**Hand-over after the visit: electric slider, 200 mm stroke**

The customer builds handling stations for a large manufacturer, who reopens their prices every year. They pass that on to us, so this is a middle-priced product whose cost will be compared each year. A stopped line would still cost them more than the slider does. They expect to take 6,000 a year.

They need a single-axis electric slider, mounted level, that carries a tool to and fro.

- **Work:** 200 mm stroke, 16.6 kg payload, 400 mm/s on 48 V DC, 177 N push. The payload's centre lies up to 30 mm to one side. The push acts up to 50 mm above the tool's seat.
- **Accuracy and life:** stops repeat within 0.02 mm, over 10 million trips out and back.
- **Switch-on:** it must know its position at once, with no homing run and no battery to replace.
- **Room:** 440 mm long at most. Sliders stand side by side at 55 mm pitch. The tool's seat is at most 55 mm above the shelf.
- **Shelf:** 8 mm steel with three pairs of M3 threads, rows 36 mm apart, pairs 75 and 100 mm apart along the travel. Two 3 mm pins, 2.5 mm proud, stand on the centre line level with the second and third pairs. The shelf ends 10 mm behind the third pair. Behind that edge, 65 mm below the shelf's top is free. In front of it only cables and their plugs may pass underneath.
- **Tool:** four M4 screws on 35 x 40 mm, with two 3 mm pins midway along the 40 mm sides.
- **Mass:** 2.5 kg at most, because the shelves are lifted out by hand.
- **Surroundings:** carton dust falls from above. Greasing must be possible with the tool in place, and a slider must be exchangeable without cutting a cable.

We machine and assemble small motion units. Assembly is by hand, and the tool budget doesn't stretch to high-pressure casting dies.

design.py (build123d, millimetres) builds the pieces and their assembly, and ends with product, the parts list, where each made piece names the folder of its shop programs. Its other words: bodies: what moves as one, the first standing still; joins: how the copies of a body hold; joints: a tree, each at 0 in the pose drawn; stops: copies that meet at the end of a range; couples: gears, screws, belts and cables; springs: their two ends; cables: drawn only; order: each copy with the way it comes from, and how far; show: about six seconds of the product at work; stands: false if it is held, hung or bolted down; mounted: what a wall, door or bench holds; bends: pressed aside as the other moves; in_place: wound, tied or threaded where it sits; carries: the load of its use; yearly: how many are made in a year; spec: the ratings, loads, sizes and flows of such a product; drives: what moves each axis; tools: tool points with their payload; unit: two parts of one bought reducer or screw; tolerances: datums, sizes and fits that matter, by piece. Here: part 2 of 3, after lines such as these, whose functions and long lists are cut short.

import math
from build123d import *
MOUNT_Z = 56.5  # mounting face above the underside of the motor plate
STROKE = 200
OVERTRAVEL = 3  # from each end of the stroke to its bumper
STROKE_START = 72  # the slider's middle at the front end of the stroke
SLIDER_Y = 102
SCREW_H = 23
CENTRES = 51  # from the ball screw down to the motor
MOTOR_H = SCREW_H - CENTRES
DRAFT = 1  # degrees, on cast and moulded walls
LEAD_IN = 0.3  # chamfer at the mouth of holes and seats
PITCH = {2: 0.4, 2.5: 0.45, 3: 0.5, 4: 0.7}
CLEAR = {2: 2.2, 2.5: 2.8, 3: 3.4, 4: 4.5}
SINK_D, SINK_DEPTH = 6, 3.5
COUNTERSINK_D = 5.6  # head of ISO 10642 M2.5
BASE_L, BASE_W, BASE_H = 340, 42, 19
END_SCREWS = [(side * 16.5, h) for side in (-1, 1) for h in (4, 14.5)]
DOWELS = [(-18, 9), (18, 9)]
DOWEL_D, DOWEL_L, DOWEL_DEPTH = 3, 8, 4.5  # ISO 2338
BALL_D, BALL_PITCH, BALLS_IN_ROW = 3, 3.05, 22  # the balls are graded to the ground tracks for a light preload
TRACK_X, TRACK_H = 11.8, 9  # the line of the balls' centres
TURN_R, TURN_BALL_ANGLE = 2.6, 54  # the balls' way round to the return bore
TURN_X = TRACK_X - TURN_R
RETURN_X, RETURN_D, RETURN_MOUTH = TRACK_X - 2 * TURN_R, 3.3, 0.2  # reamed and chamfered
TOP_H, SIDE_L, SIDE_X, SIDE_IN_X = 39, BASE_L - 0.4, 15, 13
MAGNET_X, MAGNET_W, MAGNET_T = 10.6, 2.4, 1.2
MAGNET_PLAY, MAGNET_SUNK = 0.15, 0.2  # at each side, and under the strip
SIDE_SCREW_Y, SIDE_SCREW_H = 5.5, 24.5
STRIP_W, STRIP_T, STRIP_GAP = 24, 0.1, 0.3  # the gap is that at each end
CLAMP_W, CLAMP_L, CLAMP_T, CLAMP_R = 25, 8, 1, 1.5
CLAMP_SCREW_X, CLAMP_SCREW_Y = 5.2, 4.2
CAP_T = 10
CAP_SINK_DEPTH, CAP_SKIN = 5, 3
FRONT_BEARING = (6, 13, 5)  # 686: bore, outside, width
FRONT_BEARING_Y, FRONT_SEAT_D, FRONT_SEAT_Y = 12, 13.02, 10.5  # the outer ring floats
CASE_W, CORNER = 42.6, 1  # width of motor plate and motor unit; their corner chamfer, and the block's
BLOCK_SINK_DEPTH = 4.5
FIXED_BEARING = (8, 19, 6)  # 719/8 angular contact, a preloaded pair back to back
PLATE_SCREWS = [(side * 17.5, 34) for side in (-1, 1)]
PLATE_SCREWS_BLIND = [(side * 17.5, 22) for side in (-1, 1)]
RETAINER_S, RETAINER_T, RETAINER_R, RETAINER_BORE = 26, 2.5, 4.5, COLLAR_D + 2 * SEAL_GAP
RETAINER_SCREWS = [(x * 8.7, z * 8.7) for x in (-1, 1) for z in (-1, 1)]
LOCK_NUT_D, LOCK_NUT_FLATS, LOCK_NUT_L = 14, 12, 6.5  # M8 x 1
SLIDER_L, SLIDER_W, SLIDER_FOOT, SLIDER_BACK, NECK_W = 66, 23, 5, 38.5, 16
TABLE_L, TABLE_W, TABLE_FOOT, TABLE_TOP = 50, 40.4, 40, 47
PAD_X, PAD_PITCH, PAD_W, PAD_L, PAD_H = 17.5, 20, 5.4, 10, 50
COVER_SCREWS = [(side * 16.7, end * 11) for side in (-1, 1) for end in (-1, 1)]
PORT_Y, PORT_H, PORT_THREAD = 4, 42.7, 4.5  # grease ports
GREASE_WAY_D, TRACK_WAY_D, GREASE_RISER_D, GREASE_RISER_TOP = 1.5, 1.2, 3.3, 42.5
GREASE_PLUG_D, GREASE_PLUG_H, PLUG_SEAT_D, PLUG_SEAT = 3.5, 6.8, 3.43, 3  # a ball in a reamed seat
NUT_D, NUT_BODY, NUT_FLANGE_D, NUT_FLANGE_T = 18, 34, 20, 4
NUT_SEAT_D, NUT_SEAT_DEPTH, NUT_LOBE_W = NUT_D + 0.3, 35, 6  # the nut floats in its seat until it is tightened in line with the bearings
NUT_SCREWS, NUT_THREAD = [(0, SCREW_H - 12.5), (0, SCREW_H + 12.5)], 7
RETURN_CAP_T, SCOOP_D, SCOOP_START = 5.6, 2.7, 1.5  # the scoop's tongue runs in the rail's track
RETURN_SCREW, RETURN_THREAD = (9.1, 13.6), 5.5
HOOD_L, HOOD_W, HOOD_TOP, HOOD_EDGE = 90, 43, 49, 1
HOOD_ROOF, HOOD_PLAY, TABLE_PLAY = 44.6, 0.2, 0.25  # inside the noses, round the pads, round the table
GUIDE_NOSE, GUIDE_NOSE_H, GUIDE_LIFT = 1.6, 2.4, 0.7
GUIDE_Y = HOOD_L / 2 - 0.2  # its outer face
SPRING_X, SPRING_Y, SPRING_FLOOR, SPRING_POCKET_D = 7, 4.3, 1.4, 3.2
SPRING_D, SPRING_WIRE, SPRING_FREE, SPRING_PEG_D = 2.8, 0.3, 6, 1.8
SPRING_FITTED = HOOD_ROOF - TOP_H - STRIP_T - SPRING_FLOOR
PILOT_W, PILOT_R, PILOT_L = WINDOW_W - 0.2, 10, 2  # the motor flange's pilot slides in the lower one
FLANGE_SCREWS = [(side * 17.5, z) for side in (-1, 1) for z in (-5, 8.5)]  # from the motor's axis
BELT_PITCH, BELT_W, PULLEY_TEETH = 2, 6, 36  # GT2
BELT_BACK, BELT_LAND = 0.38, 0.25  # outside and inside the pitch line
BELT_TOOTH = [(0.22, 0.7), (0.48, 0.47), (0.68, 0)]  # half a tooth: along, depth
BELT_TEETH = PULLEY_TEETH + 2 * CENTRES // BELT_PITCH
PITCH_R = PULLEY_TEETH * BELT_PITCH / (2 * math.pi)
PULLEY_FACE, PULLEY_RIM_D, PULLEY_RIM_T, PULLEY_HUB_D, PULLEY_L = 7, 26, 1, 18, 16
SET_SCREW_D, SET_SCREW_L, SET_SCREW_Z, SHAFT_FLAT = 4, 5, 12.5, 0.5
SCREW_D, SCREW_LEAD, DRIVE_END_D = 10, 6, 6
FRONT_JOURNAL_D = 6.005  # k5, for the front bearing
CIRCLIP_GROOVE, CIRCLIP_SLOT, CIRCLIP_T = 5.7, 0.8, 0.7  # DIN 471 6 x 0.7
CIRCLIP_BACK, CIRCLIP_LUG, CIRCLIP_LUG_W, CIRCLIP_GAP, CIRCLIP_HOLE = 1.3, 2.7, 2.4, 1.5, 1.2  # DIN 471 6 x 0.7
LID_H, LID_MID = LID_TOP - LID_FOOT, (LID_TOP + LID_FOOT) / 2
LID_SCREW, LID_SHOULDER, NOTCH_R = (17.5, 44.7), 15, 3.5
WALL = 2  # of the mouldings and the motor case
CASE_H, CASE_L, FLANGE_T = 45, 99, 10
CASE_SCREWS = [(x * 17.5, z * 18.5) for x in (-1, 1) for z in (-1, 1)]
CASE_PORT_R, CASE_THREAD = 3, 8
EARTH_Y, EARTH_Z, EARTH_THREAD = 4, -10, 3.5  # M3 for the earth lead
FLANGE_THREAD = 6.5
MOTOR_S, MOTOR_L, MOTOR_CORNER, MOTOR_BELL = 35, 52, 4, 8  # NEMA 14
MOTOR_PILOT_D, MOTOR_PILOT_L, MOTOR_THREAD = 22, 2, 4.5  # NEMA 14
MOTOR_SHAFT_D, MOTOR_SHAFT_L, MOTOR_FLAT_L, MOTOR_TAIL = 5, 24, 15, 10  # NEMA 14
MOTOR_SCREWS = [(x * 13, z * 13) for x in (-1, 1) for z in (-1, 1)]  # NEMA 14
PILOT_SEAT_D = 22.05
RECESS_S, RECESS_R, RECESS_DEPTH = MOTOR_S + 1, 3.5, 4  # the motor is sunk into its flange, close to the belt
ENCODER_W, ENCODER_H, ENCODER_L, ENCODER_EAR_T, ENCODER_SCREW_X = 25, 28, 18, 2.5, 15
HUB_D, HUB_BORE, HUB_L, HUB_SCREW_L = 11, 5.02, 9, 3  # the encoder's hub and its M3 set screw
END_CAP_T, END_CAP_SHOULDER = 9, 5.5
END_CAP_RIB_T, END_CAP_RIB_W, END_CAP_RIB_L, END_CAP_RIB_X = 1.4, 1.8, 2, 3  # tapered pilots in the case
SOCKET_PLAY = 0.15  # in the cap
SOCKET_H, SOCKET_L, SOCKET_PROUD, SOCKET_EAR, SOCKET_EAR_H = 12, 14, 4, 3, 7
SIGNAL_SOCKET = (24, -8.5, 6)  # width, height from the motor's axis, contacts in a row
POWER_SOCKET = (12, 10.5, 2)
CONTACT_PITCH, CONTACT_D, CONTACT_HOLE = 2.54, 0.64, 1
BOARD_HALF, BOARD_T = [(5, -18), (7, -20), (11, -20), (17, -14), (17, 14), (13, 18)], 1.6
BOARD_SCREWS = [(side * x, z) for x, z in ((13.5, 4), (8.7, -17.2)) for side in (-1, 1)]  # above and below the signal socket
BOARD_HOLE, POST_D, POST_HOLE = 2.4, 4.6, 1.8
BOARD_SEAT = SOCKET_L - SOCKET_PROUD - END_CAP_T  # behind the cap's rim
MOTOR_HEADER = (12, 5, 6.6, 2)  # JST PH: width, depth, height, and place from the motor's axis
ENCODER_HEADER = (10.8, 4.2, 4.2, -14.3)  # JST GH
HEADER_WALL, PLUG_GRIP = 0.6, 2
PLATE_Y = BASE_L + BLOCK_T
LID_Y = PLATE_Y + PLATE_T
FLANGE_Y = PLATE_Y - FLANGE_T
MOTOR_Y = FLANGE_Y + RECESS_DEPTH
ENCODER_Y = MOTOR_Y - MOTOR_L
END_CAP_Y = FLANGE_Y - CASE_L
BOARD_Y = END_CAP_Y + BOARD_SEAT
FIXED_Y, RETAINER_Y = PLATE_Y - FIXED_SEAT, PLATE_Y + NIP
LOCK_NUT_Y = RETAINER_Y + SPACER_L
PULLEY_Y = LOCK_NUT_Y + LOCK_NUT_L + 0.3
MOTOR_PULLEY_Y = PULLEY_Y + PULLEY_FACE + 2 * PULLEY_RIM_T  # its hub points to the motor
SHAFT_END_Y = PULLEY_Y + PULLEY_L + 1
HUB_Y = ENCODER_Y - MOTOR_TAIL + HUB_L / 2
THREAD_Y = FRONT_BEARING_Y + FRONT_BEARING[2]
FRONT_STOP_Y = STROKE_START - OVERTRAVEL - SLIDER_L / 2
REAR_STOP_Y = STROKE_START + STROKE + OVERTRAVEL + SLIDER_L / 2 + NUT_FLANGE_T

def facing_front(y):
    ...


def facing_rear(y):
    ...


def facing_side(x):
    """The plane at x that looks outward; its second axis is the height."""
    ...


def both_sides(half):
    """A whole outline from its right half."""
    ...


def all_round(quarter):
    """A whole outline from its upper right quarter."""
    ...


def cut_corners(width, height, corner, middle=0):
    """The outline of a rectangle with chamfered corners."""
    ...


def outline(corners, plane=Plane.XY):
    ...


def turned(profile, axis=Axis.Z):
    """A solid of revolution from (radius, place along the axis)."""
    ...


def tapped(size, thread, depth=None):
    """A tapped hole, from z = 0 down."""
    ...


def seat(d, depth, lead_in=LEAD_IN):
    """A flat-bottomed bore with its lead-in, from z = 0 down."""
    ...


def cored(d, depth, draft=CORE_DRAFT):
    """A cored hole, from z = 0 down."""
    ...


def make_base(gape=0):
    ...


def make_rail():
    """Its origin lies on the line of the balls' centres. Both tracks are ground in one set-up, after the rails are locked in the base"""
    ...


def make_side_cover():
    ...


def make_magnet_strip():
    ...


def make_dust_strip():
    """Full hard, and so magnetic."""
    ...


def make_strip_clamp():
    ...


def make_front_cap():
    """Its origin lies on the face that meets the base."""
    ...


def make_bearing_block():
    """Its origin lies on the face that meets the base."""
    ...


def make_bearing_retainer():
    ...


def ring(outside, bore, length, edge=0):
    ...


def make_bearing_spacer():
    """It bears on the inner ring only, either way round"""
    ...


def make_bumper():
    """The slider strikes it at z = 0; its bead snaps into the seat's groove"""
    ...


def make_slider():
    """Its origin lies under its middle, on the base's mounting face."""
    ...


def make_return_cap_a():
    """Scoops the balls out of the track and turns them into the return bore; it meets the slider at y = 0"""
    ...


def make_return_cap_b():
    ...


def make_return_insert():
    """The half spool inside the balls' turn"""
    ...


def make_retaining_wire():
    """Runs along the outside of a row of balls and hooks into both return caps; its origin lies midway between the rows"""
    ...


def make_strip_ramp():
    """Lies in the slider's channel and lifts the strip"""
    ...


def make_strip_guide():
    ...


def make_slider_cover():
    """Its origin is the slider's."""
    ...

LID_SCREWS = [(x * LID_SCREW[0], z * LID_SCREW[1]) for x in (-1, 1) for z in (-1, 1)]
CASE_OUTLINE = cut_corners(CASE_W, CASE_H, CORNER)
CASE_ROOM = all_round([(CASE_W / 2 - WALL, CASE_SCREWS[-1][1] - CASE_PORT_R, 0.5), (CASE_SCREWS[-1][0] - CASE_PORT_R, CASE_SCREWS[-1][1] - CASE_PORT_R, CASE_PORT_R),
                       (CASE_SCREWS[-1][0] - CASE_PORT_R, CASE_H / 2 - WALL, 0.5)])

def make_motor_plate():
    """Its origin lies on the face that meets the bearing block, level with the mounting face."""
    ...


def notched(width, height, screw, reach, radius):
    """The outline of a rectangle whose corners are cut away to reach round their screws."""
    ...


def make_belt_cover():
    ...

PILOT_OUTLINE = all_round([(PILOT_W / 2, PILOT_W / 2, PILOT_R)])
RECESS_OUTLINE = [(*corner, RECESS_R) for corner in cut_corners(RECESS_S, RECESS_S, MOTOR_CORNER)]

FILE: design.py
def make_motor_flange():
    """Its origin lies on the motor's axis, on the face that carries the case."""
    with BuildPart() as flange:
        extrude(outline(CASE_OUTLINE, facing_rear(0)), FLANGE_T)
        extrude(outline(RECESS_OUTLINE, facing_rear(0)), RECESS_DEPTH, mode=Mode.SUBTRACT)
        front, _, rear = flange.faces().filter_by(Axis.Y).sort_by(Axis.Y)
        chamfer(front.edges() + rear.edges(), LEAD_IN)
        extrude(outline(PILOT_OUTLINE, facing_rear(FLANGE_T)), PILOT_L)
        chamfer(flange.faces().sort_by(Axis.Y)[-1].edges(), LEAD_IN)
        with Locations(facing_front(RECESS_DEPTH)):
            add(seat(PILOT_SEAT_D, FLANGE_T + PILOT_L), mode=Mode.SUBTRACT)
        with Locations(facing_rear(FLANGE_T)):
            with Locations(*MOTOR_SCREWS, *CASE_SCREWS):
                CounterBoreHole(CLEAR[3] / 2, SINK_D / 2, SINK_DEPTH)
            with Locations(*FLANGE_SCREWS):
                add(tapped(3, FLANGE_THREAD), mode=Mode.SUBTRACT)
        with Locations(facing_side(-CASE_W / 2)), Locations((-EARTH_Y, EARTH_Z)):
            add(tapped(3, EARTH_THREAD), mode=Mode.SUBTRACT)
    return flange.part


def make_motor_case():
    with BuildPart() as case:
        extrude(outline(CASE_OUTLINE, facing_rear(0)), CASE_L)
        extrude(outline(CASE_ROOM, facing_rear(0)), CASE_L, mode=Mode.SUBTRACT)
        with Locations(facing_front(0), facing_rear(CASE_L)), Locations(*CASE_SCREWS):
            add(tapped(3, CASE_THREAD), mode=Mode.SUBTRACT)
    return case.part


def socket_face(width, play=0):
    """A socket with its two latch ears, seen from the front."""
    with BuildSketch() as face:
        RectangleRounded(width + 2 * play, SOCKET_H + 2 * play, 1)
        RectangleRounded(width + 2 * (SOCKET_EAR + play), SOCKET_EAR_H + 2 * play, 0.6)
    return face.sketch


def motor_cap_skin():
    """Its origin lies in the middle of its rim."""
    screw = CASE_SCREWS[-1]
    with BuildPart() as skin:
        extrude(outline(all_round([(CASE_W / 2, CASE_H / 2, 1.7)]), facing_front(0)), END_CAP_T, taper=DRAFT)
        fillet(skin.faces().sort_by(Axis.Y)[0].edges(), 0.8)
        with BuildSketch(facing_front(-END_CAP_SHOULDER)):  # notches for the screw heads
            with GridLocations(2 * (screw[0] + NOTCH_R), 2 * (screw[1] + NOTCH_R), 2, 2):
                RectangleRounded(4 * NOTCH_R, 4 * NOTCH_R, NOTCH_R)
        extrude(amount=END_CAP_T, taper=-DRAFT, mode=Mode.SUBTRACT)
    return skin.part


def make_motor_cap():
    floor, rib_x, rib_z = WALL - END_CAP_T, CASE_W / 2 - WALL, CASE_H / 2 - WALL
    with BuildPart() as cap:
        add(motor_cap_skin())
        room = notched(CASE_W - 2 * WALL, CASE_H - 2 * WALL, CASE_SCREWS[-1], NOTCH_R + WALL - 0.3, 0.5)
        extrude(outline(room, facing_front(0)), -floor, taper=DRAFT, mode=Mode.SUBTRACT)
        with BuildSketch(facing_front(floor)):
            for width, z, _ in (SIGNAL_SOCKET, POWER_SOCKET):
                with Locations((0, z)):
                    add(socket_face(width, SOCKET_PLAY))
        extrude(amount=WALL, mode=Mode.SUBTRACT)
        with BuildSketch(facing_rear(floor)):  # ribs that enter the case
            with GridLocations(2 * rib_x - END_CAP_RIB_W, 0, 2, 1):
                Rectangle(END_CAP_RIB_W, END_CAP_RIB_T)
            with GridLocations(2 * END_CAP_RIB_X, 2 * rib_z - END_CAP_RIB_W, 2, 2):
                Rectangle(END_CAP_RIB_T, END_CAP_RIB_W)
        extrude(amount=END_CAP_RIB_L - floor, taper=DRAFT)
        with BuildSketch(facing_rear(floor)):  # posts for the board
            with Locations(*BOARD_SCREWS):
                Circle(POST_D / 2)
        extrude(amount=BOARD_SEAT - floor, taper=DRAFT)
        with Locations(facing_rear(BOARD_SEAT)), Locations(*BOARD_SCREWS):
            add(cored(POST_HOLE, BOARD_SEAT - floor - 1, DRAFT / 2), mode=Mode.SUBTRACT)
        with Locations(facing_rear(0)), Locations(*CASE_SCREWS):
            add(cored(CLEAR[3] + 0.2, END_CAP_SHOULDER, DRAFT), mode=Mode.SUBTRACT)
    return cap.part


def contacts(socket):
    """A socket's contacts, from its middle."""
    return [((k - (socket[2] - 1) / 2) * CONTACT_PITCH, row * CONTACT_PITCH / 2) for k in range(socket[2]) for row in (-1, 1)]


BOARD_OUTLINE = both_sides(BOARD_HALF)


def make_interface_board():
    """Carries both sockets, the line driver and the memory of the actuator's data; its y points down"""
    with BuildPart() as board:
        extrude(outline([(x, -z) for x, z in reversed(BOARD_OUTLINE)]), BOARD_T)
        with Locations(*[(x, -z) for x, z in BOARD_SCREWS]):
            Hole(BOARD_HOLE / 2)
        with Locations(*[(x, y - socket[1]) for socket in (SIGNAL_SOCKET, POWER_SOCKET) for x, y in contacts(socket)]):
            Hole(CONTACT_HOLE / 2)
    return board.part


# ---------------------------------------------------------------- bought parts

def socket(size):
    """Its back lies on the board at z = 0, its mouth points up."""
    with BuildPart() as part:
        extrude(socket_face(size[0]), SOCKET_L)
        with BuildSketch(Plane.XY.offset(SOCKET_L)):
            RectangleRounded(size[0] - 2, SOCKET_H - 2, 0.5)
            Rectangle(size[0] + 2 * SOCKET_EAR - 2, SOCKET_EAR_H - 2)
            with Locations((1.5, 1 - SOCKET_H / 2)):  # key
                Rectangle(1.2, 2, mode=Mode.SUBTRACT)
        extrude(amount=4 - SOCKET_L, mode=Mode.SUBTRACT)
        with BuildSketch(Plane.XY.offset(-BOARD_T - 1.2)):
            with Locations(*contacts(size)):
                Rectangle(CONTACT_D, CONTACT_D)
        extrude(amount=SOCKET_L - 1)
    return part.part


def make_signal_socket():
    return socket(SIGNAL_SOCKET)


def make_power_socket():
    return socket(POWER_SOCKET)


def plug_face(size):
    with BuildSketch() as face:
        Rectangle(size[0] - 2 * HEADER_WALL, size[1] - 2 * HEADER_WALL)
        with Locations((0, size[1] / 2 - HEADER_WALL)):  # key
            Rectangle(size[0] / 3, 2 * HEADER_WALL)
    return face.sketch


def header(size):
    with BuildPart() as part:
        Box(*size[:3], align=(Align.CENTER, Align.CENTER, Align.MIN))
        with BuildSketch(Plane.XY.offset(2 * HEADER_WALL)):
            add(plug_face(size))
        extrude(amount=size[2], mode=Mode.SUBTRACT)
    return part.part


def plug(size):
    with BuildPart() as part:
        with BuildSketch(Plane.XY.offset(2 * HEADER_WALL)):
            add(plug_face(size))
        extrude(amount=size[2] - 2 * HEADER_WALL)
        with Locations((0, 0, size[2])):
            Box(size[0], size[1] - 2 * HEADER_WALL, PLUG_GRIP, align=(Align.CENTER, Align.CENTER, Align.MIN))
    return part.part


def make_motor_header():
    return header(MOTOR_HEADER)


def make_motor_plug():
    return plug(MOTOR_HEADER)


def make_encoder_header():
    return header(ENCODER_HEADER)


def make_encoder_plug():
    return plug(ENCODER_HEADER)


def make_motor_stator():
    """Laminations between two end bells; its origin lies on the mounting face"""
    with BuildPart() as stator:
        extrude(outline(cut_corners(MOTOR_S, MOTOR_S, MOTOR_CORNER + 1), facing_front(0)), MOTOR_L)
        for y in (0, MOTOR_BELL - MOTOR_L):
            extrude(outline(cut_corners(MOTOR_S, MOTOR_S, MOTOR_CORNER), facing_front(y)), MOTOR_BELL)
        with Locations(facing_rear(0)):
            add(ring(MOTOR_PILOT_D, MOTOR_SHAFT_D, MOTOR_PILOT_L, LEAD_IN))
            Hole(MOTOR_SHAFT_D / 2 + 0.03)
            with Locations(*MOTOR_SCREWS):
                Hole(3 / 2, MOTOR_THREAD)
        with Locations(facing_front(-MOTOR_L)), GridLocations(2 * ENCODER_SCREW_X, 0, 2, 1):
            Hole(2.5 / 2, MOTOR_THREAD)
        with Locations(facing_front(-MOTOR_L / 2)):
            Cylinder(MOTOR_PILOT_D / 2 + 0.1, MOTOR_L - 2 * MOTOR_BELL + 0.2, mode=Mode.SUBTRACT)
    return stator.part


def make_motor_rotor():
    end, r = MOTOR_SHAFT_L, MOTOR_SHAFT_D / 2
    with BuildPart() as rotor:
        add(turned([(0, end), (r - LEAD_IN, end), (r, end - LEAD_IN), (r, -MOTOR_BELL), (MOTOR_PILOT_D / 2, -MOTOR_BELL), (MOTOR_PILOT_D / 2, MOTOR_BELL - MOTOR_L),
                    (r, MOTOR_BELL - MOTOR_L), (r, -MOTOR_L - MOTOR_TAIL), (0, -MOTOR_L - MOTOR_TAIL)], Axis.Y))
        with Locations((r - SHAFT_FLAT, end, 0)):
            Box(r, MOTOR_FLAT_L, 2 * r, align=(Align.MIN, Align.MAX, Align.CENTER), mode=Mode.SUBTRACT)
    return rotor.part


def make_encoder():
    """Its origin lies on the motor's back"""
    with BuildPart() as encoder:
        extrude(outline(all_round([(ENCODER_W / 2, ENCODER_H / 2, 5)]), facing_front(0)), ENCODER_L)
        chamfer(encoder.faces().sort_by(Axis.Y)[0].edges(), 1)
        with BuildSketch(facing_front(0)):
            RectangleRounded(MOTOR_S, 8, 2)
            with GridLocations(2 * ENCODER_SCREW_X, 0, 2, 1):
                Circle(CLEAR[2.5] / 2, mode=Mode.SUBTRACT)
        extrude(amount=ENCODER_EAR_T)
        with Locations(facing_rear(0)):
            Hole(HUB_D / 2 + 0.1, MOTOR_TAIL + 1)
        with Locations((0, HUB_Y - ENCODER_Y, 0)):  # way to the hub's screw
            Cylinder(CLEAR[3] / 2, ENCODER_H, align=(Align.CENTER, Align.CENTER, Align.MAX), mode=Mode.SUBTRACT)
    return encoder.part


def make_encoder_hub():
    """Its origin lies in its middle"""
    with BuildPart() as hub:
        with Locations(facing_rear(-HUB_L / 2)):
            add(ring(HUB_D, HUB_BORE, HUB_L, LEAD_IN))
        Cylinder(3 / 2, HUB_D, align=(Align.CENTER, Align.CENTER, Align.MAX), mode=Mode.SUBTRACT)
    return hub.part


def make_ball_screw():
    """Rolled 10 x 6, its ends machined for the bearings, the lock nut and the pulley; y as in the product"""
    front, journal, drive, r = FRONT_JOURNAL_D / 2, FIXED_BEARING[0] / 2, DRIVE_END_D / 2, SCREW_D / 2
    tip, groove = FRONT_BEARING_Y - 2.5, FRONT_BEARING_Y - CIRCLIP_SLOT
    with BuildPart() as screw:
        add(turned([(0, tip), (front - LEAD_IN, tip), (front, tip + LEAD_IN), (front, groove), (CIRCLIP_GROOVE / 2, groove), (CIRCLIP_GROOVE / 2, FRONT_BEARING_Y),
                    (front, FRONT_BEARING_Y), (front, THREAD_Y), (r - 1, THREAD_Y), (r, THREAD_Y + 1), (r, FIXED_Y), (journal, FIXED_Y),
                    (journal, PULLEY_Y - LEAD_IN), (journal - LEAD_IN, PULLEY_Y), (drive, PULLEY_Y), (drive, SHAFT_END_Y - LEAD_IN), (drive - LEAD_IN, SHAFT_END_Y), (0, SHAFT_END_Y)], Axis.Y))
        with Locations((drive - SHAFT_FLAT, SHAFT_END_Y, 0)):
            Box(drive, PULLEY_L / 2, DRIVE_END_D, align=(Align.MIN, Align.MAX, Align.CENTER), mode=Mode.SUBTRACT)
    return screw.part


def make_ball_nut():
    """Its origin lies on the flange's seat; a groove takes the grease round to its balls"""
    r, groove = NUT_D / 2, PORT_Y - SLIDER_L / 2
    with BuildPart() as nut:
        add(turned([(0, 0), (r, 0), (r, groove + 1.5), (r - 0.8, groove + 1.5), (r - 0.8, groove - 1.5), (r, groove - 1.5), (r, 0.5 - NUT_BODY), (r - 0.5, -NUT_BODY), (0, -NUT_BODY)], Axis.Y))
        with BuildSketch(facing_rear(0)):
            Circle(NUT_FLANGE_D / 2)
            SlotCenterToCenter(NUT_SCREWS[1][1] - NUT_SCREWS[0][1], NUT_LOBE_W, rotation=90)
            with Locations(*[(x, h - SCREW_H) for x, h in NUT_SCREWS]):
                Circle(CLEAR[3] / 2, mode=Mode.SUBTRACT)
        extrude(amount=NUT_FLANGE_T)
        with Locations(facing_rear(0)):
            Hole(SCREW_D / 2 + 0.05)
        with Locations((0, groove, r)):
            Hole(GREASE_WAY_D / 2, r)
    return nut.part


def bearing_rings(bore, outside, width):
    parting = bore + 0.32 * (outside - bore)
    return ring(parting, bore, width, 0.15), ring(outside, parting + 0.1, width, 0.15)


def make_fixed_bearing_inner():
    return bearing_rings(*FIXED_BEARING)[0]


def make_fixed_bearing_outer():
    return bearing_rings(*FIXED_BEARING)[1]


def make_front_bearing_inner():
    return bearing_rings(*FRONT_BEARING)[0]


def make_front_bearing_outer():
    return bearing_rings(*FRONT_BEARING)[1]


def make_circlip():
    inner, lugs = CIRCLIP_GROOVE / 2, CIRCLIP_GAP + CIRCLIP_LUG_W
    outer = inner + CIRCLIP_LUG
    with BuildPart() as clip:
        with BuildSketch():
            with Locations((0, 0.2 * CIRCLIP_BACK)):
                Circle(inner + 0.8 * CIRCLIP_BACK)
            with GridLocations(lugs, 0, 2, 1), Locations((0, -0.6 * inner)):
                Rectangle(CIRCLIP_LUG_W, outer, align=(Align.CENTER, Align.MAX))
            Circle(outer, mode=Mode.INTERSECT)
            Circle(inner, mode=Mode.SUBTRACT)
            Rectangle(CIRCLIP_GAP, outer, align=(Align.CENTER, Align.MAX), mode=Mode.SUBTRACT)
            with GridLocations(lugs, 0, 2, 1), Locations((0, -math.sqrt((outer - CIRCLIP_HOLE) ** 2 - (lugs / 2) ** 2))):
                Circle(CIRCLIP_HOLE / 2, mode=Mode.SUBTRACT)
        extrude(amount=CIRCLIP_T)
    return clip.part


def make_lock_nut():
    with BuildPart() as nut:
        add(ring(LOCK_NUT_D, FIXED_BEARING[0], LOCK_NUT_L, LEAD_IN))
        Box(LOCK_NUT_FLATS, LOCK_NUT_FLATS, 2 * LOCK_NUT_L, mode=Mode.INTERSECT)
    return nut.part


def pulley(bore):
    """GT2, flanged; its set screws point along x and y"""
    tip = PITCH_R - BELT_LAND
    with BuildPart() as part:
        with BuildSketch():
            Circle(tip)
            with PolarLocations(tip, PULLEY_TEETH):
                add(outline([(0.3, 0.7), (-0.75, 0.56, 0.5), (-0.75, -0.56, 0.5), (0.3, -0.7)]), mode=Mode.SUBTRACT)
        extrude(amount=PULLEY_RIM_T + PULLEY_FACE)
        with Locations((0, 0, 0), (0, 0, PULLEY_RIM_T + PULLEY_FACE)):
            Cylinder(PULLEY_RIM_D / 2, PULLEY_RIM_T, align=(Align.CENTER, Align.CENTER, Align.MIN))
        Cylinder(PULLEY_HUB_D / 2, PULLEY_L, align=(Align.CENTER, Align.CENTER, Align.MIN))
        Hole(bore / 2)
        with Locations(Location((0, 0, SET_SCREW_Z), (0, 90, 0)), Location((0, 0, SET_SCREW_Z), (-90, 0, 0))):
            Cylinder(SET_SCREW_D / 2, PULLEY_HUB_D, align=(Align.CENTER, Align.CENTER, Align.MIN), mode=Mode.SUBTRACT)
    return part.part


def make_screw_pulley():
    return pulley(DRIVE_END_D)


def make_motor_pulley():
    return pulley(MOTOR_SHAFT_D)


def belt_point(s, out):
    """The point s along the belt's pitch line and out beyond it; the pulleys lie at x = 0 and x = CENTRES."""
    lap = CENTRES + math.pi * PITCH_R
    half, s = divmod(s % (2 * lap), lap)
    angle = max(s - CENTRES, 0) / PITCH_R
    x, y = min(s, CENTRES) + (PITCH_R + out) * math.sin(angle), (PITCH_R + out) * math.cos(angle)
    return (CENTRES - x, -y) if half else (x, y)


def make_timing_belt():
    tooth = both_sides(BELT_TOOTH[::-1])[::-1]
    with BuildPart() as belt:
        with BuildSketch():
            with Locations((CENTRES / 2, 0)):
                SlotCenterToCenter(CENTRES, 2 * (PITCH_R + BELT_BACK))
            Polygon(*[belt_point((k + 0.5) * BELT_PITCH + u, -BELT_LAND - depth) for k in range(BELT_TEETH) for u, depth in tooth], align=None, mode=Mode.SUBTRACT)
        extrude(amount=BELT_W / 2, both=True)
    return belt.part


def ball(d):
    with BuildPart() as part:
        Sphere(d / 2)
    return part.part


def make_guide_ball():
    return ball(BALL_D)


def make_grease_plug():
    return ball(GREASE_PLUG_D)


def make_grease_nipple():
    """Flush type, M3; its origin lies under its head."""
    with BuildPart() as nipple:
        with BuildSketch():
            RegularPolygon(2, 6, major_radius=False)
        extrude(amount=1.5)
        Cylinder(3 / 2, PORT_THREAD - 1, align=(Align.CENTER, Align.CENTER, Align.MAX))
        with Locations((0, 0, 1.5)):
            CounterSinkHole(0.5, 1.4, counter_sink_angle=120)
    return nipple.part


def make_guide_spring():
    return ring(SPRING_D, SPRING_D - 2 * SPRING_WIRE, SPRING_FITTED)


def make_dowel():
    with BuildPart() as dowel:
        Cylinder(DOWEL_D / 2, DOWEL_L, align=(Align.CENTER, Align.CENTER, Align.MIN))
        chamfer(dowel.edges().filter_by(GeomType.CIRCLE), 0.2)
    return dowel.part


def screw(d, length, head, key, recess):
    """head: its profile from the shank up to the top; key: across flats, or None for a cross recess."""
    top = head[-1][1]
    with BuildPart() as part:
        add(turned([(0, -length), (0.38 * d, -length), (d / 2, 0.12 * d - length), *head, (0, top)]))
        with BuildSketch(Plane.XY.offset(top)):
            if key:
                RegularPolygon(key / 2, 6, major_radius=False)
            else:
                Rectangle(d, d / 4)
                Rectangle(d / 4, d)
        extrude(amount=-recess, mode=Mode.SUBTRACT)
    return part.part


def cap_screw(d, length):
    """ISO 4762"""
    head, key = {2: (3.8, 1.5), 2.5: (4.5, 2), 3: (5.5, 2.5)}[d]
    return screw(d, length, [(d / 2, 0), (head / 2, 0), (head / 2, 0.9 * d), (head / 2 - 0.08 * d, d)], key, 0.55 * d)


def pan_screw(d, length, head, height):
    """ISO 7045, ISO 7049"""
    return screw(d, length, [(d / 2, 0), (head / 2, 0), (head / 2, 0.45 * height), (0.29 * head, height)], None, 0.6 * height)


def countersunk_screw(length):
    """ISO 10642 M2.5"""
    return screw(2.5, length, [(2.5 / 2, (2.5 - COUNTERSINK_D) / 2), (COUNTERSINK_D / 2, 0)], 1.5, 1.1)


def make_end_screw():
    return cap_screw(3, 12)


def make_motor_screw():
    return cap_screw(3, 6)


def make_nut_screw():
    return cap_screw(3, 10)


def make_belt_cover_screw():
    return cap_screw(3, 20)


def make_retainer_screw():
    return cap_screw(2.5, 8)


def make_encoder_screw():
    return cap_screw(2.5, 6)


def make_side_cover_screw():
    """ISO 7380"""
    return screw(2.5, 6, [(1.25, 0), (2.35, 0), (2.35, 0.3), (1.8, 1, 1.2), (1, 1.4)], 1.5, 0.9)


def make_return_cap_screw():
    return cap_screw(2, 10)


def make_cover_screw():
    return countersunk_screw(6)


def make_clamp_screw():
    return screw(4, 6, [(2, 0), (4, 0), (4, 0.7), (3.8, 0.9)], None, 0.8)


def make_motor_cap_screw():
    return pan_screw(3, 12, 5.6, 2.4)


def make_board_screw():
    return pan_screw(2.2, 8, 4.2, 1.8)


def make_set_screw():
    return screw(SET_SCREW_D, SET_SCREW_L, [(SET_SCREW_D / 2, 0)], 2, 2)


def make_hub_screw():
    return screw(3, HUB_SCREW_L, [(3 / 2, 0)], 1.5, 1.2)


# ---------------------------------------------------------------- assembly

TO_FRONT, TO_REAR, UPSIDE_DOWN = (90, 0, 0), (-90, 0, 0), (180, 0, 0)
SIDES = (1, -1)
ENDS = (-1, 1)


def at(x, y, h, turn=(0, 0, 0)):
    return Location((x, y, MOUNT_Z + h), turn)


def on_slider(x, y, h, turn=(0, 0, 0)):
    return at(x, SLIDER_Y + y, h, turn)


def on_motor(x, y, z, turn=(0, 0, 0)):
    return at(x, y, MOTOR_H + z, turn)


ROW = [(k - (BALLS_IN_ROW - 1) / 2) * BALL_PITCH for k in range(BALLS_IN_ROW)]
TURN_BALLS = (TURN_BALL_ANGLE, 180 - TURN_BALL_ANGLE)


def in_turn(end, angle):
    """The point of a turn that lies angle on from the track, in the right circuit."""
    return TURN_X + TURN_R * math.cos(math.radians(angle)), end * (SLIDER_L / 2 + TURN_R * math.sin(math.radians(angle)))


CIRCUIT = [(x, y) for x in (TRACK_X, RETURN_X) for y in ROW] + [in_turn(end, angle) for end in ENDS for angle in TURN_BALLS]
BALLS = [(side * x, y) for side in SIDES for x, y in CIRCUIT]
GUIDE_SOLE = TOP_H + STRIP_T
SET_SCREW_Y, MOTOR_SET_SCREW_Y = PULLEY_Y + SET_SCREW_Z, MOTOR_PULLEY_Y - SET_SCREW_Z
CLAMP_YS = (CLAMP_SCREW_Y, BASE_L - CLAMP_SCREW_Y)

if __name__ == "__main__":
    rail, side_cover, magnet, clamp, bumper, dowel = make_rail(), make_side_cover(), make_magnet_strip(), make_strip_clamp(), make_bumper(), make_dowel()
    cap_a, cap_b, insert, guide_ball = make_return_cap_a(), make_return_cap_b(), make_return_insert(), make_guide_ball()
    wire, guide, spring, nipple = make_retaining_wire(), make_strip_guide(), make_guide_spring(), make_grease_nipple()
    fixed_inner, fixed_outer = make_fixed_bearing_inner(), make_fixed_bearing_outer()
    end_screw, motor_screw, nut_screw, cover_screw = make_end_screw(), make_motor_screw(), make_nut_screw(), make_cover_screw()
    retainer_screw, encoder_screw, side_screw = make_retainer_screw(), make_encoder_screw(), make_side_cover_screw()
    lid_screw, return_screw, clamp_screw = make_belt_cover_screw(), make_return_cap_screw(), make_clamp_screw()
    motor_cap_screw, board_screw, set_screw = make_motor_cap_screw(), make_board_screw(), make_set_screw()
    assembly = Compound(children=[
        at(0, 0, 0) * make_base(),  # Base-1
        *[at(side * TRACK_X, BASE_L / 2, TRACK_H, (0, 0, 90 - 90 * side)) * rail for side in SIDES],  # Rail
        *[at(0, BASE_L / 2, 0, (0, 0, 90 - 90 * side)) * side_cover for side in SIDES],  # Side cover
        *[at(side * MAGNET_X, BASE_L / 2, TOP_H - MAGNET_SUNK) * magnet for side in SIDES],  # Magnet strip
        at(0, 0, TOP_H) * make_dust_strip(),  # Dust strip-1
        *[at(0, y, GUIDE_SOLE) * clamp for y in CLAMP_YS],  # Strip clamp
        at(0, 0, 0) * make_front_cap(),  # Front cap-1
        at(0, BASE_L, 0) * make_bearing_block(),  # Bearing block-1
        at(0, FRONT_STOP_Y, SCREW_H, TO_FRONT) * bumper,  # Bumper-1
        at(0, REAR_STOP_Y, SCREW_H, TO_REAR) * bumper,  # Bumper-2
        *[at(x, y - DOWEL_L / 2, h, TO_REAR) * dowel for y in (0, BASE_L, PLATE_Y) for x, h in DOWELS],  # Dowel
        at(0, RETAINER_Y, SCREW_H, TO_REAR) * make_bearing_retainer(),  # Bearing retainer-1
        at(0, PLATE_Y, 0) * make_motor_plate(),  # Motor plate-1
        at(0, LID_Y, LID_MID) * make_belt_cover(),  # Belt cover-1

        at(0, 0, SCREW_H) * make_ball_screw(),  # Ball screw-1
        at(0, FRONT_BEARING_Y, SCREW_H, TO_REAR) * make_front_bearing_inner(),  # Front bearing inner-1
        at(0, FRONT_BEARING_Y, SCREW_H, TO_REAR) * make_front_bearing_outer(),  # Front bearing outer-1
        at(0, FRONT_BEARING_Y, SCREW_H, TO_FRONT) * make_circlip(),  # Circlip-1
        *[at(0, FIXED_Y + k * FIXED_BEARING[2], SCREW_H, TO_REAR) * fixed_inner for k in (0, 1)],  # Fixed bearing inner
        *[at(0, FIXED_Y + k * FIXED_BEARING[2], SCREW_H, TO_REAR) * fixed_outer for k in (0, 1)],  # Fixed bearing outer
        at(0, RETAINER_Y, SCREW_H, TO_REAR) * make_bearing_spacer(),  # Bearing spacer-1
        at(0, LOCK_NUT_Y, SCREW_H, TO_REAR) * make_lock_nut(),  # Lock nut-1
        at(0, PULLEY_Y, SCREW_H, (-90, 0, -90)) * make_screw_pulley(),  # Screw pulley-1
        on_motor(0, MOTOR_PULLEY_Y, 0, TO_FRONT) * make_motor_pulley(),  # Motor pulley-1
        at(0, PULLEY_Y + PULLEY_RIM_T + PULLEY_FACE / 2, SCREW_H, (-90, 0, 90)) * make_timing_belt(),  # Timing belt-1
        at(DRIVE_END_D / 2 - SHAFT_FLAT + SET_SCREW_L, SET_SCREW_Y, SCREW_H, (0, 90, 0)) * set_screw,  # Set screw-1
        at(0, SET_SCREW_Y, SCREW_H + DRIVE_END_D / 2 + SET_SCREW_L) * set_screw,  # Set screw-2
        on_motor(MOTOR_SHAFT_D / 2 - SHAFT_FLAT + SET_SCREW_L, MOTOR_SET_SCREW_Y, 0, (0, 90, 0)) * set_screw,  # Set screw-3
        on_motor(0, MOTOR_SET_SCREW_Y, MOTOR_SHAFT_D / 2 + SET_SCREW_L) * set_screw,  # Set screw-4

        on_slider(0, 0, 0) * make_slider(),  # Slider-1
        on_slider(0, SLIDER_L / 2, SCREW_H) * make_ball_nut(),  # Ball nut-1
        *[on_slider(x, y, TRACK_H) * guide_ball for x, y in BALLS],  # Guide ball
        *[on_slider(side * TURN_X, end * SLIDER_L / 2, TRACK_H, (0, 0, 90 - 90 * end)) * insert for end in ENDS for side in SIDES],  # Return insert
        *[on_slider(0, end * SLIDER_L / 2, 0, (0, 0, 90 - 90 * end)) * cap_a for end in ENDS],  # Return cap A
        *[on_slider(0, end * SLIDER_L / 2, 0, (0, 0, 90 - 90 * end)) * cap_b for end in ENDS],  # Return cap B
        *[on_slider(0, 0, TRACK_H, (0, 0, 90 - 90 * side)) * wire for side in SIDES],  # Retaining wire
        on_slider(0, PORT_Y, GREASE_PLUG_H) * make_grease_plug(),  # Grease plug-1
        *[on_slider(side * TABLE_W / 2, PORT_Y, PORT_H, (0, 90 * side, 90)) * nipple for side in SIDES],  # Grease nipple
        on_slider(0, 0, 0) * make_strip_ramp(),  # Strip ramp-1
        *[on_slider(0, end * GUIDE_Y, GUIDE_SOLE, (0, 0, 90 + 90 * end)) * guide for end in ENDS],  # Strip guide
        *[on_slider(side * SPRING_X, end * (GUIDE_Y - SPRING_Y), GUIDE_SOLE + SPRING_FLOOR) * spring for end in ENDS for side in SIDES],  # Guide spring
        on_slider(0, 0, 0) * make_slider_cover(),  # Slider cover-1

        on_motor(0, FLANGE_Y, 0) * make_motor_flange(),  # Motor flange-1
        on_motor(0, MOTOR_Y, 0) * make_motor_stator(),  # Motor stator-1
        on_motor(0, MOTOR_Y, 0) * make_motor_rotor(),  # Motor rotor-1
        on_motor(0, ENCODER_Y, 0) * make_encoder(),  # Encoder-1
        on_motor(0, HUB_Y, 0) * make_encoder_hub(),  # Encoder hub-1

        on_motor(0, HUB_Y, -MOTOR_SHAFT_D / 2 - HUB_SCREW_L, UPSIDE_DOWN) * make_hub_screw(),  # Hub screw-1
        on_motor(0, END_CAP_Y, 0) * make_motor_case(),  # Motor case-1
        on_motor(0, END_CAP_Y, 0) * make_motor_cap(),  # Motor cap-1
        on_motor(0, BOARD_Y, 0, TO_REAR) * make_interface_board(),  # Interface board-1
        on_motor(0, BOARD_Y, SIGNAL_SOCKET[1], TO_FRONT) * make_signal_socket(),  # Signal socket-1
        on_motor(0, BOARD_Y, POWER_SOCKET[1], TO_FRONT) * make_power_socket(),  # Power socket-1
        on_motor(0, BOARD_Y + BOARD_T, MOTOR_HEADER[3], TO_REAR) * make_motor_header(),  # Motor header-1
        on_motor(0, BOARD_Y + BOARD_T, MOTOR_HEADER[3], TO_REAR) * make_motor_plug(),  # Motor plug-1
        on_motor(0, BOARD_Y + BOARD_T, ENCODER_HEADER[3], TO_REAR) * make_encoder_header(),  # Encoder header-1
        on_motor(0, BOARD_Y + BOARD_T, ENCODER_HEADER[3], TO_REAR) * make_encoder_plug(),  # Encoder plug-1

        *[at(x, CAP_SINK_DEPTH - CAP_T, h, TO_FRONT) * end_screw for x, h in END_SCREWS],  # End screw
        *[at(x, PLATE_Y - BLOCK_SINK_DEPTH, h, TO_REAR) * end_screw for x, h in END_SCREWS],  # End screw
        *[at(x, LID_Y - SINK_DEPTH, h, TO_REAR) * end_screw for x, h in PLATE_SCREWS + PLATE_SCREWS_BLIND],  # End screw
        *[on_motor(x, LID_Y - SINK_DEPTH, z, TO_REAR) * end_screw for x, z in FLANGE_SCREWS],  # End screw
        *[on_motor(x, PLATE_Y - SINK_DEPTH, z, TO_REAR) * end_screw for x, z in CASE_SCREWS],  # End screw
        *[on_motor(x, PLATE_Y - SINK_DEPTH, z, TO_REAR) * motor_screw for x, z in MOTOR_SCREWS],  # Motor screw
        *[on_slider(x, SLIDER_L / 2 + NUT_FLANGE_T, h, TO_REAR) * nut_screw for x, h in NUT_SCREWS],  # Nut screw
        *[at(x, RETAINER_Y + RETAINER_T, SCREW_H + z, TO_REAR) * retainer_screw for x, z in RETAINER_SCREWS],  # Retainer screw
        *[on_motor(side * ENCODER_SCREW_X, ENCODER_Y - ENCODER_EAR_T, 0, TO_FRONT) * encoder_screw for side in SIDES],  # Encoder screw
        *[at(x, LID_Y + LID_SHOULDER, LID_MID + z, TO_REAR) * lid_screw for x, z in LID_SCREWS],  # Belt cover screw
        *[on_slider(side * RETURN_SCREW[0], end * (SLIDER_L / 2 + RETURN_CAP_T), RETURN_SCREW[1], (-90 * end, 0, 0)) * return_screw for end in ENDS for side in SIDES],  # Return cap screw
        *[at(side * SIDE_X, y, SIDE_SCREW_H, (0, 90 * side, 0)) * side_screw for side in SIDES for y in (SIDE_SCREW_Y, BASE_L - SIDE_SCREW_Y)],  # Side cover screw
        *[on_slider(x, y, HOOD_TOP) * cover_screw for x, y in COVER_SCREWS],  # Slider cover screw
        *[at(side * CLAMP_SCREW_X, y, GUIDE_SOLE + CLAMP_T) * clamp_screw for y in CLAMP_YS for side in SIDES],  # Clamp screw
        *[on_motor(x, END_CAP_Y - END_CAP_SHOULDER, z, TO_FRONT) * motor_cap_screw for x, z in CASE_SCREWS],  # Motor cap screw
        *[on_motor(x, BOARD_Y + BOARD_T, z, TO_REAR) * board_screw for x, z in BOARD_SCREWS],  # Board screw
    ])


# ---------------------------------------------------------------- product

def copies(name, first, last=None):
    """Copies 1 to first of a piece, or first to last."""
    return [f"{name}-{k}" for k in (range(first, last + 1) if last else range(1, first + 1))]


def made(folder, material, finish, **more):
    return {"folder": folder, "material": material, "finish": finish, **more}


def bought(name, material, finish, grams, **more):
    return {"bought": name, "material": material, "finish": finish, "grams": grams, **more}


def thread(male, d, start, end, pitch=None):
    return {"male": male, "d": d, "pitch": pitch or PITCH[d], "from": list(start), "to": list(end)}


def pulley_threads(bore):
    return [thread(False, SET_SCREW_D, (x * bore / 2, y * bore / 2, SET_SCREW_Z), (x * PULLEY_HUB_D / 2, y * PULLEY_HUB_D / 2, SET_SCREW_Z)) for x, y in ((1, 0), (0, 1))]


def put(names, way, travel):
    return {"put": [names] if isinstance(names, str) else names, "from": list(way), "travel": travel}


def fed(side, place, end, angle):
    """The ball at place goes in at the open track, and is pushed on through the turn at that end."""
    points = [place, *[in_turn(end, a) for a in range(angle, -1, -FEED_STEP)], *[(x, end * FEED_Y) for x in (TRACK_X, TABLE_W)]]
    return {"put": [f"Guide ball-{BALLS.index((side * place[0], place[1])) + 1}"], "path": [[round(side * (b[0] - a[0]), 3), round(b[1] - a[1], 3), 0] for a, b in zip(points, points[1:])]}


def loading(k, side):
    """The slider lies on its flank: the rear turn, the return bore and the front turn are filled, then the track, and the wire is hooked on."""
    turn = lambda end: [fed(side, in_turn(end, angle), end, angle - FEED_STEP) for angle in reversed(TURN_BALLS)]
    row = copies("Guide ball", k * len(CIRCUIT) + 1, k * len(CIRCUIT) + BALLS_IN_ROW)
    return [*turn(1), *[fed(side, (RETURN_X, y), -1, 180) for y in reversed(ROW)], *turn(-1),
            put(row[::2], (side, 0, 0), 15), put(row[1::2], (side, 0, 0), 15), put(f"Retaining wire-{k + 1}", (side, 0, 0), 20)]


def return_end(cap, insert):
    """A return cap takes its insert, and goes onto the slider."""
    way = FRONT if cap.endswith("1") else REAR
    return [{"group": cap.lower(), "steps": [{"put": [cap]}, put(insert, [-u for u in way], 5)]}, put(f"@{cap.lower()}", way, 15)]


def motor_point(x, y, z):
    return [x, y, MOUNT_Z + MOTOR_H + z]


def leads(colours, d, pitch, start_y, start_z, header_size):
    """Wires side by side to a plug on the board; their S-loop lets the cap come 30 mm off the case."""
    plug_y, plug_z = BOARD_Y + BOARD_T + header_size[2] + PLUG_GRIP, header_size[3]
    r, (front, rear) = (start_z - plug_z) / 4, LOOP_YS
    way = [(start_y, start_z, FRONT), (front, start_z, FRONT), (front - r, start_z - r, DOWN), (front, start_z - 2 * r, REAR),
           (rear, plug_z + 2 * r, REAR), (rear + r, plug_z + r, DOWN), (rear, plug_z, FRONT), (plug_y, plug_z, FRONT)]
    return [{"d": d, "finish": f"{colour} plastic", "through": [["frame", motor_point((k - (len(colours) - 1) / 2) * pitch, y, z), list(heading)] for y, z, heading in way]}
            for k, colour in enumerate(colours)]


def guide_point(x, end, h):
    return [x, SLIDER_Y + end * (GUIDE_Y - SPRING_Y), MOUNT_Z + h]


FRONT, REAR, UP, DOWN, RIGHT, LEFT = (0, -1, 0), (0, 1, 0), (0, 0, 1), (0, 0, -1), (1, 0, 0), (-1, 0, 0)
SILVER, IVORY = "#c6c8bf aluminium", "#ece8dc plastic"
BALL_SCREW = "rolled ball screw 10 x 6, C7, thread 322 long, ends to drawing, with slim preloaded nut 18 x 38, 2.6 kN"
MOTOR = "stepper motor NEMA 14, 35 x 52, two-phase 1.5 A, 0.36 N m, D shaft 5 x 24, rear shaft and leads"
ENCODER = "battery-less multi-turn absolute encoder, 17 bit, SSI, 5 V 0.4 W, hub bore 5"
FIXED_PAIR = "angular contact ball bearing 719/8, 8 x 19 x 6, matched and greased"
MOTOR_CONNECTOR, ENCODER_CONNECTOR = "JST PH header and plug, 4 poles, 2 A", "JST GH header and plug, 6 poles, 1 A"
TRAVEL = [STROKE_START - OVERTRAVEL - SLIDER_Y, STROKE_START + STROKE + OVERTRAVEL - SLIDER_Y]
FEED_STEP, FEED_Y = 18, SLIDER_L / 2 - BALL_D  # degrees a move through a turn; where the balls are fed in
RETURN_ENDS = {"Return cap A-1": "Return insert-2", "Return cap B-1": "Return insert-1", "Return cap A-2": "Return insert-3", "Return cap B-2": "Return insert-4"}
MOTOR_LEAD_Z, ENCODER_LEAD_Z = ENCODER_H / 2 + 2, -2.3  # the motor's leads pass over the encoder
LOOP_YS = (ENCODER_Y - ENCODER_L - 13, ENCODER_Y - ENCODER_L - 5)
GUIDES = {"front guide": -1, "rear guide": 1}

product = {
    "name": "Electric slider, 200 mm stroke, motor below",
    "yearly": 6000,
    "pieces": {
        "Base": made("base", "aluminium 6063-T6", SILVER, set=True),
        "Rail": made("rail", "bearing steel 100Cr6", "ground steel"),
        "Side cover": made("side_cover", "aluminium 6063-T6", SILVER),
        "Dust strip": made("dust_strip", "stainless spring steel 301", "#a39682 stainless steel", flexible=True),
        "Strip clamp": made("strip_clamp", "stainless steel 304", "#b3a287 stainless steel"),
        "Front cap": made("front_cap", "aluminium A356", "#e2ded2 paint"),
        "Bearing block": made("bearing_block", "aluminium A356", "#d2cec2 aluminium"),
        "Bumper": made("bumper", "TPU", "black rubber"),
        "Bearing retainer": made("bearing_retainer", "structural steel S355", "zinc steel"),
        "Bearing spacer": made("bearing_spacer", "free-cutting steel 11SMnPb30", "blackened steel"),
        "Motor plate": made("motor_plate", "aluminium 6061-T6", "#c4bfb0 aluminium"),
        "Belt cover": made("belt_cover", "PC-ABS", IVORY),
        "Slider": made("slider", "alloy steel 42CrMo4", "#7d7468 steel"),
        "Return cap A": made("return_cap_a", "acetal (POM)", "black plastic"),
        "Return cap B": made("return_cap_b", "acetal (POM)", "black plastic"),
        "Return insert": made("return_insert", "acetal (POM)", "white plastic"),
        "Retaining wire": made("retaining_wire", "stainless spring steel 301", "stainless steel", flexible=True),
        "Strip ramp": made("strip_ramp", "acetal (POM)", "white plastic"),
        "Strip guide": made("strip_guide", "acetal (POM)", "#bfa27a plastic"),
        "Slider cover": made("slider_cover", "PC-ABS", IVORY),
        "Motor flange": made("motor_flange", "aluminium 6061-T6", "#c4bfb0 aluminium"),
        "Motor case": made("motor_case", "aluminium 6063-T6", "#cbc8c2 aluminium"),
        "Motor cap": made("motor_cap", "PC-ABS V0", IVORY),
        "Interface board": made("interface_board", "FR4", "green plastic"),

        "Ball screw": bought(BALL_SCREW, "bearing steel", "bright steel", 190, threads=[
            thread(True, SCREW_D, (0, THREAD_Y, 0), (0, FIXED_Y, 0), SCREW_LEAD), thread(True, 8, (0, LOCK_NUT_Y - 1.5, 0), (0, PULLEY_Y, 0), 1)]),
        "Ball nut": bought(BALL_SCREW, "bearing steel", "grey steel", 52, threads=[thread(False, SCREW_D, (0, -NUT_BODY, 0), (0, NUT_FLANGE_T, 0), SCREW_LEAD)]),
        "Fixed bearing inner": bought(FIXED_PAIR, "bearing steel", "bright steel", 2.4),
        "Fixed bearing outer": bought(FIXED_PAIR, "bearing steel", "bright steel", 4.8),
        "Front bearing inner": {"bought": "BEARING 686"},
        "Front bearing outer": {"bought": "BEARING 686"},
        "Circlip": bought("shaft circlip DIN 471 6 x 0.7, groove 5.7 x 0.8", "spring steel", "blackened steel", 0.14, flexible=True),
        "Lock nut": bought("self-locking bearing nut M8 x 1, 6.5 long, 12 across flats", "steel C45", "blackened steel", 4.4, threads=[thread(False, 8, (0, 0, 0), (0, 0, LOCK_NUT_L), 1)]),
        "Screw pulley": bought("timing pulley GT2, 36 teeth, 6 mm belt, bore 6", "aluminium 6061", "aluminium", 13.4, threads=pulley_threads(DRIVE_END_D)),
        "Motor pulley": bought("timing pulley GT2, 36 teeth, 6 mm belt, bore 5", "aluminium 6061", "aluminium", 13.8, threads=pulley_threads(MOTOR_SHAFT_D)),
        "Timing belt": bought("timing belt round-tooth 2 mm, 6 wide, endless, 174 long, 87 teeth", "rubber", "black rubber", 1.3, flexible=True),
        "Motor stator": bought(MOTOR, "laminated steel", "black paint", 215, threads=[
            *[thread(False, 3, (x, 0, z), (x, -MOTOR_THREAD, z)) for x, z in MOTOR_SCREWS],
            *[thread(False, 2.5, (side * ENCODER_SCREW_X, -MOTOR_L, 0), (side * ENCODER_SCREW_X, MOTOR_THREAD - MOTOR_L, 0)) for side in SIDES]]),
        "Motor rotor": bought(MOTOR, "steel", "ground steel", 85),
        "Encoder": bought(ENCODER, "PBT-GF30", "dark grey plastic", 24),
        "Encoder hub": bought(ENCODER, "brass", "brass", 5, threads=[thread(False, 3, (0, 0, -HUB_BORE / 2), (0, 0, -HUB_D / 2))]),
        "Signal socket": bought("latching board socket, 12 poles, 3 A", "PBT-GF30", "black plastic", 3),
        "Power socket": bought("latching board socket, 4 poles, 5 A", "PBT-GF30", "black plastic", 1.7),
        "Motor header": bought(MOTOR_CONNECTOR, "PA6", "white plastic", 0.4),
        "Motor plug": bought(MOTOR_CONNECTOR, "PA6", "white plastic", 0.3),
        "Encoder header": bought(ENCODER_CONNECTOR, "PA6", "white plastic", 0.3),
        "Encoder plug": bought(ENCODER_CONNECTOR, "PA6", "white plastic", 0.2),
        "Magnet strip": bought("self-adhesive ferrite magnet strip 2.4 x 1.2", "magnetic rubber", "black rubber", 3.6),
        "Grease nipple": bought("flush grease nipple M3 with check ball", "brass", "nickel", 0.3, threads=[thread(True, 3, (0, 0, 0), (0, 0, 1 - PORT_THREAD))]),
        "Guide spring": bought(f"compression spring {SPRING_WIRE} x {SPRING_D}, free length {SPRING_FREE}, 0.9 N/mm", "stainless steel 304", "stainless steel", 0.03),
        "Guide ball": {"bought": "BALL 3"},
        "Grease plug": {"bought": "BALL 3.5"},
        "Dowel": {"bought": "ISO2338 3x8"},
        "End screw": {"bought": "ISO4762 M3x12", "finish": "blackened steel"},
        "Motor screw": {"bought": "ISO4762 M3x6"},
        "Nut screw": {"bought": "ISO4762 M3x10"},
        "Retainer screw": {"bought": "ISO4762 M2.5x8"},
        "Encoder screw": {"bought": "ISO4762 M2.5x6"},
        "Belt cover screw": {"bought": "ISO4762 M3x20", "finish": "blackened steel"},
        "Return cap screw": {"bought": "ISO4762 M2x10"},
        "Side cover screw": {"bought": "ISO7380 M2.5x6", "finish": "stainless steel"},
        "Slider cover screw": {"bought": "ISO10642 M2.5x6", "finish": "#8c8375 steel"},
        "Clamp screw": bought("thin-head screw with cross recess M4 x 6, head 8 x 0.9", "stainless steel 304", "#b3a287 stainless steel", 0.9, threads=[thread(True, 4, (0, 0, 0), (0, 0, -6))]),
        "Motor cap screw": {"bought": "ISO7045 M3x12", "finish": "zinc steel"},
        "Board screw": {"bought": "TAPPING 2.2x8"},
        "Set screw": {"bought": "ISO4026 M4x5"},
        "Hub screw": {"bought": "ISO4026 M3x3"},
    },
    "bodies": {
        "frame": ["Base-1"],
        "slider": ["Slider-1", "Ball nut-1", "Grease plug-1", "Strip ramp-1", "Slider cover-1", *copies("Guide ball", len(BALLS)), *copies("Return insert", 4),
                   *copies("Return cap A", 2), *copies("Return cap B", 2), *copies("Return cap screw", 4), *copies("Retaining wire", 2), *copies("Grease nipple", 2),
                   *copies("Guide spring", 4), *copies("Nut screw", 2), *copies("Slider cover screw", 4)],
        **{guide: [f"Strip guide-{k}"] for k, guide in enumerate(GUIDES, 1)},
        "screw": ["Ball screw-1", "Front bearing inner-1", "Circlip-1", *copies("Fixed bearing inner", 2), "Bearing spacer-1", "Lock nut-1", "Screw pulley-1", *copies("Set screw", 2)],
        "rotor": ["Motor rotor-1", "Encoder hub-1", "Hub screw-1", "Motor pulley-1", *copies("Set screw", 3, 4)],
    },
    # The set screws and the screws of nut, return caps, retainer, motor and encoder are also held by thread lock
    "joins": [
        *[[f"Rail-{k}", "Base-1", "crimp"] for k in (1, 2)],  # a roller closes the lip on the rail's shoulder, and drives the rail onto its ledge and land
        *[[cap, other, "press"] for cap, insert in RETURN_ENDS.items() for other in (insert, "Slider-1")],
        *[[f"Retaining wire-{k}", f"Return cap {cap}", "snap"] for k, caps in ((1, ("B-1", "A-2")), (2, ("A-1", "B-2"))) for cap in caps],
        *[[f"Magnet strip-{k}", f"Side cover-{k}", "glue"] for k in (1, 2)],
        *[[dowel, "Base-1", "press"] for dowel in copies("Dowel", 4)],
        *[[dowel, "Motor plate-1", "press"] for dowel in copies("Dowel", 5, 6)],
        ["Bumper-1", "Front cap-1", "snap"], ["Bumper-2", "Bearing block-1", "snap"],
        ["Front bearing inner-1", "Ball screw-1", "press"], ["Circlip-1", "Ball screw-1", "snap"],
        ["Grease plug-1", "Slider-1", "press"],
        *[[f"{name}-1", "Interface board-1", "solder"] for name in ("Signal socket", "Power socket", "Motor header", "Encoder header")],
    ],
    "joints": [
        {"name": "stroke", "type": "slide", "on": "frame", "moves": "slider", "at": [0, SLIDER_Y, MOUNT_Z + TRACK_H], "axis": list(REAR), "range": TRAVEL},
        {"name": "screw", "type": "hinge", "on": "frame", "moves": "screw", "at": [0, FIXED_Y, MOUNT_Z + SCREW_H], "axis": list(REAR)},
        {"name": "rotor", "type": "hinge", "on": "frame", "moves": "rotor", "at": motor_point(0, MOTOR_Y, 0), "axis": list(REAR)},
        *[{"name": guide, "type": "slide", "on": "slider", "moves": guide, "at": guide_point(0, end, GUIDE_SOLE), "axis": list(UP), "range": [0, GUIDE_LIFT]} for guide, end in GUIDES.items()],
    ],
    "stops": [
        {"joint": "stroke", "at": TRAVEL[0], "between": ["Slider-1", "Bumper-1"]},
        {"joint": "stroke", "at": TRAVEL[1], "between": ["Ball nut-1", "Bumper-2"]},
        *[{"joint": guide, "at": lift, "between": [f"Strip guide-{k}", stop]} for k, guide in enumerate(GUIDES, 1) for lift, stop in ((0, "Dust strip-1"), (GUIDE_LIFT, "Slider cover-1"))],
    ],
    "springs": [{"copy": f"Guide spring-{k}", "from": ["slider", guide_point(side * SPRING_X, GUIDES[guide], HOOD_ROOF)], "to": [guide, guide_point(side * SPRING_X, GUIDES[guide], GUIDE_SOLE + SPRING_FLOOR)]}
                for k, (guide, side) in enumerate(((guide, side) for guide in GUIDES for side in SIDES), 1)],
    "couples": [
        {"follows": "screw", "drive": "stroke", "ratio": -360 / SCREW_LEAD, "between": ["Ball screw-1", "Ball nut-1"], "unit": True},
        {"follows": "rotor", "drive": "screw", "between": ["Motor pulley-1", "Screw pulley-1"], "belt": "Timing belt-1"},
    ],
    # The strip's wave travels with the slider and touches only ramp and guides; slider and cover pass where it lies flat
    "bends": [["Dust strip-1", name] for name in ("Strip ramp-1", "Slider-1", "Slider cover-1", *copies("Strip guide", 2))],
    # The motor holds 0.36 N m and runs slowly with 0.25, which is 230 N through the 1:1 belt and the 6 mm lead; 177 N take 0.19.
    # 4,000 rpm give 400 mm/s, with less force.
    "drives": [{"joint": "stroke", "by": ["Motor stator-1", "Motor rotor-1"], "rated": 177, "peak": 230, "speed": 400, "brake": False}],
    "tools": [{"on": "Slider-1", "at": [0, SLIDER_Y, MOUNT_Z + PAD_H], "payload_kg": 16.6}],
    # At rest the guide bears 62 N m of pitch or yaw and 92 N m of roll: 300 N on a ball, 3,000 MPa.
    "carries": [{"on": ["Slider-1"], "newtons": 163}],
    # The controller stands in a cabinet and plugs into the two sockets; it fuses both rails, and its stop input cuts the motor rail and leaves the 5 V on.
    # Motor rail: 24 or 48 V, 1.5 A a phase, from the controller's chopper: power socket, board tracks, motor plug, four leads, motor.
    # Logic rail: 5 V, 0.15 A, from the controller: signal socket, board (RS-422 line driver, memory), encoder plug, six leads, encoder.
    # The encoder is absolute, so there are no home or limit switches; this version has no brake.
    "cables": [
        *leads(("black", "green", "red", "blue"), 1.1, 2, ENCODER_Y, MOTOR_LEAD_Z, MOTOR_HEADER),
        *leads(("red", "black", "orange", "grey", "yellow", "white"), 0.8, 1.25, ENCODER_Y - ENCODER_L, ENCODER_LEAD_Z, ENCODER_HEADER),
    ],
    "order": [
        {"put": ["Base-1"]},
        put(copies("Rail", 2), FRONT, BASE_L + 5),  # the lips are rolled, then both tracks are ground off the mounting face and a reference band
        put(copies("Dowel", 2), FRONT, 10), put(copies("Dowel", 3, 4), REAR, 10),
        {"group": "carriage", "steps": [
            {"put": ["Slider-1"]},
            put("Grease plug-1", DOWN, 10), put("Grease nipple-1", RIGHT, 10), put("Grease nipple-2", LEFT, 10),
            *[step for cap, insert in RETURN_ENDS.items() for step in return_end(cap, insert)],
            put(copies("Return cap screw", 2), FRONT, 15), put(copies("Return cap screw", 3, 4), REAR, 15),
            *[step for k, side in enumerate(SIDES) for step in loading(k, side)],
            put(["Ball screw-1", "Ball nut-1"], REAR, 135), put(copies("Nut screw", 2), REAR, 15),  # left loose
            put(["Front bearing inner-1", "Front bearing outer-1"], FRONT, 15), put("Circlip-1", FRONT, 10)]},
        put("@carriage", FRONT, 385),
        {"group": "rear end", "steps": [{"put": ["Bearing block-1"]}, put("Bumper-2", FRONT, 10)]},
        put("@rear end", REAR, 70), put(copies("End screw", 5, 8), REAR, 25),
        put(["Fixed bearing inner-1", "Fixed bearing outer-1"], REAR, 40), put(["Fixed bearing inner-2", "Fixed bearing outer-2"], REAR, 35),
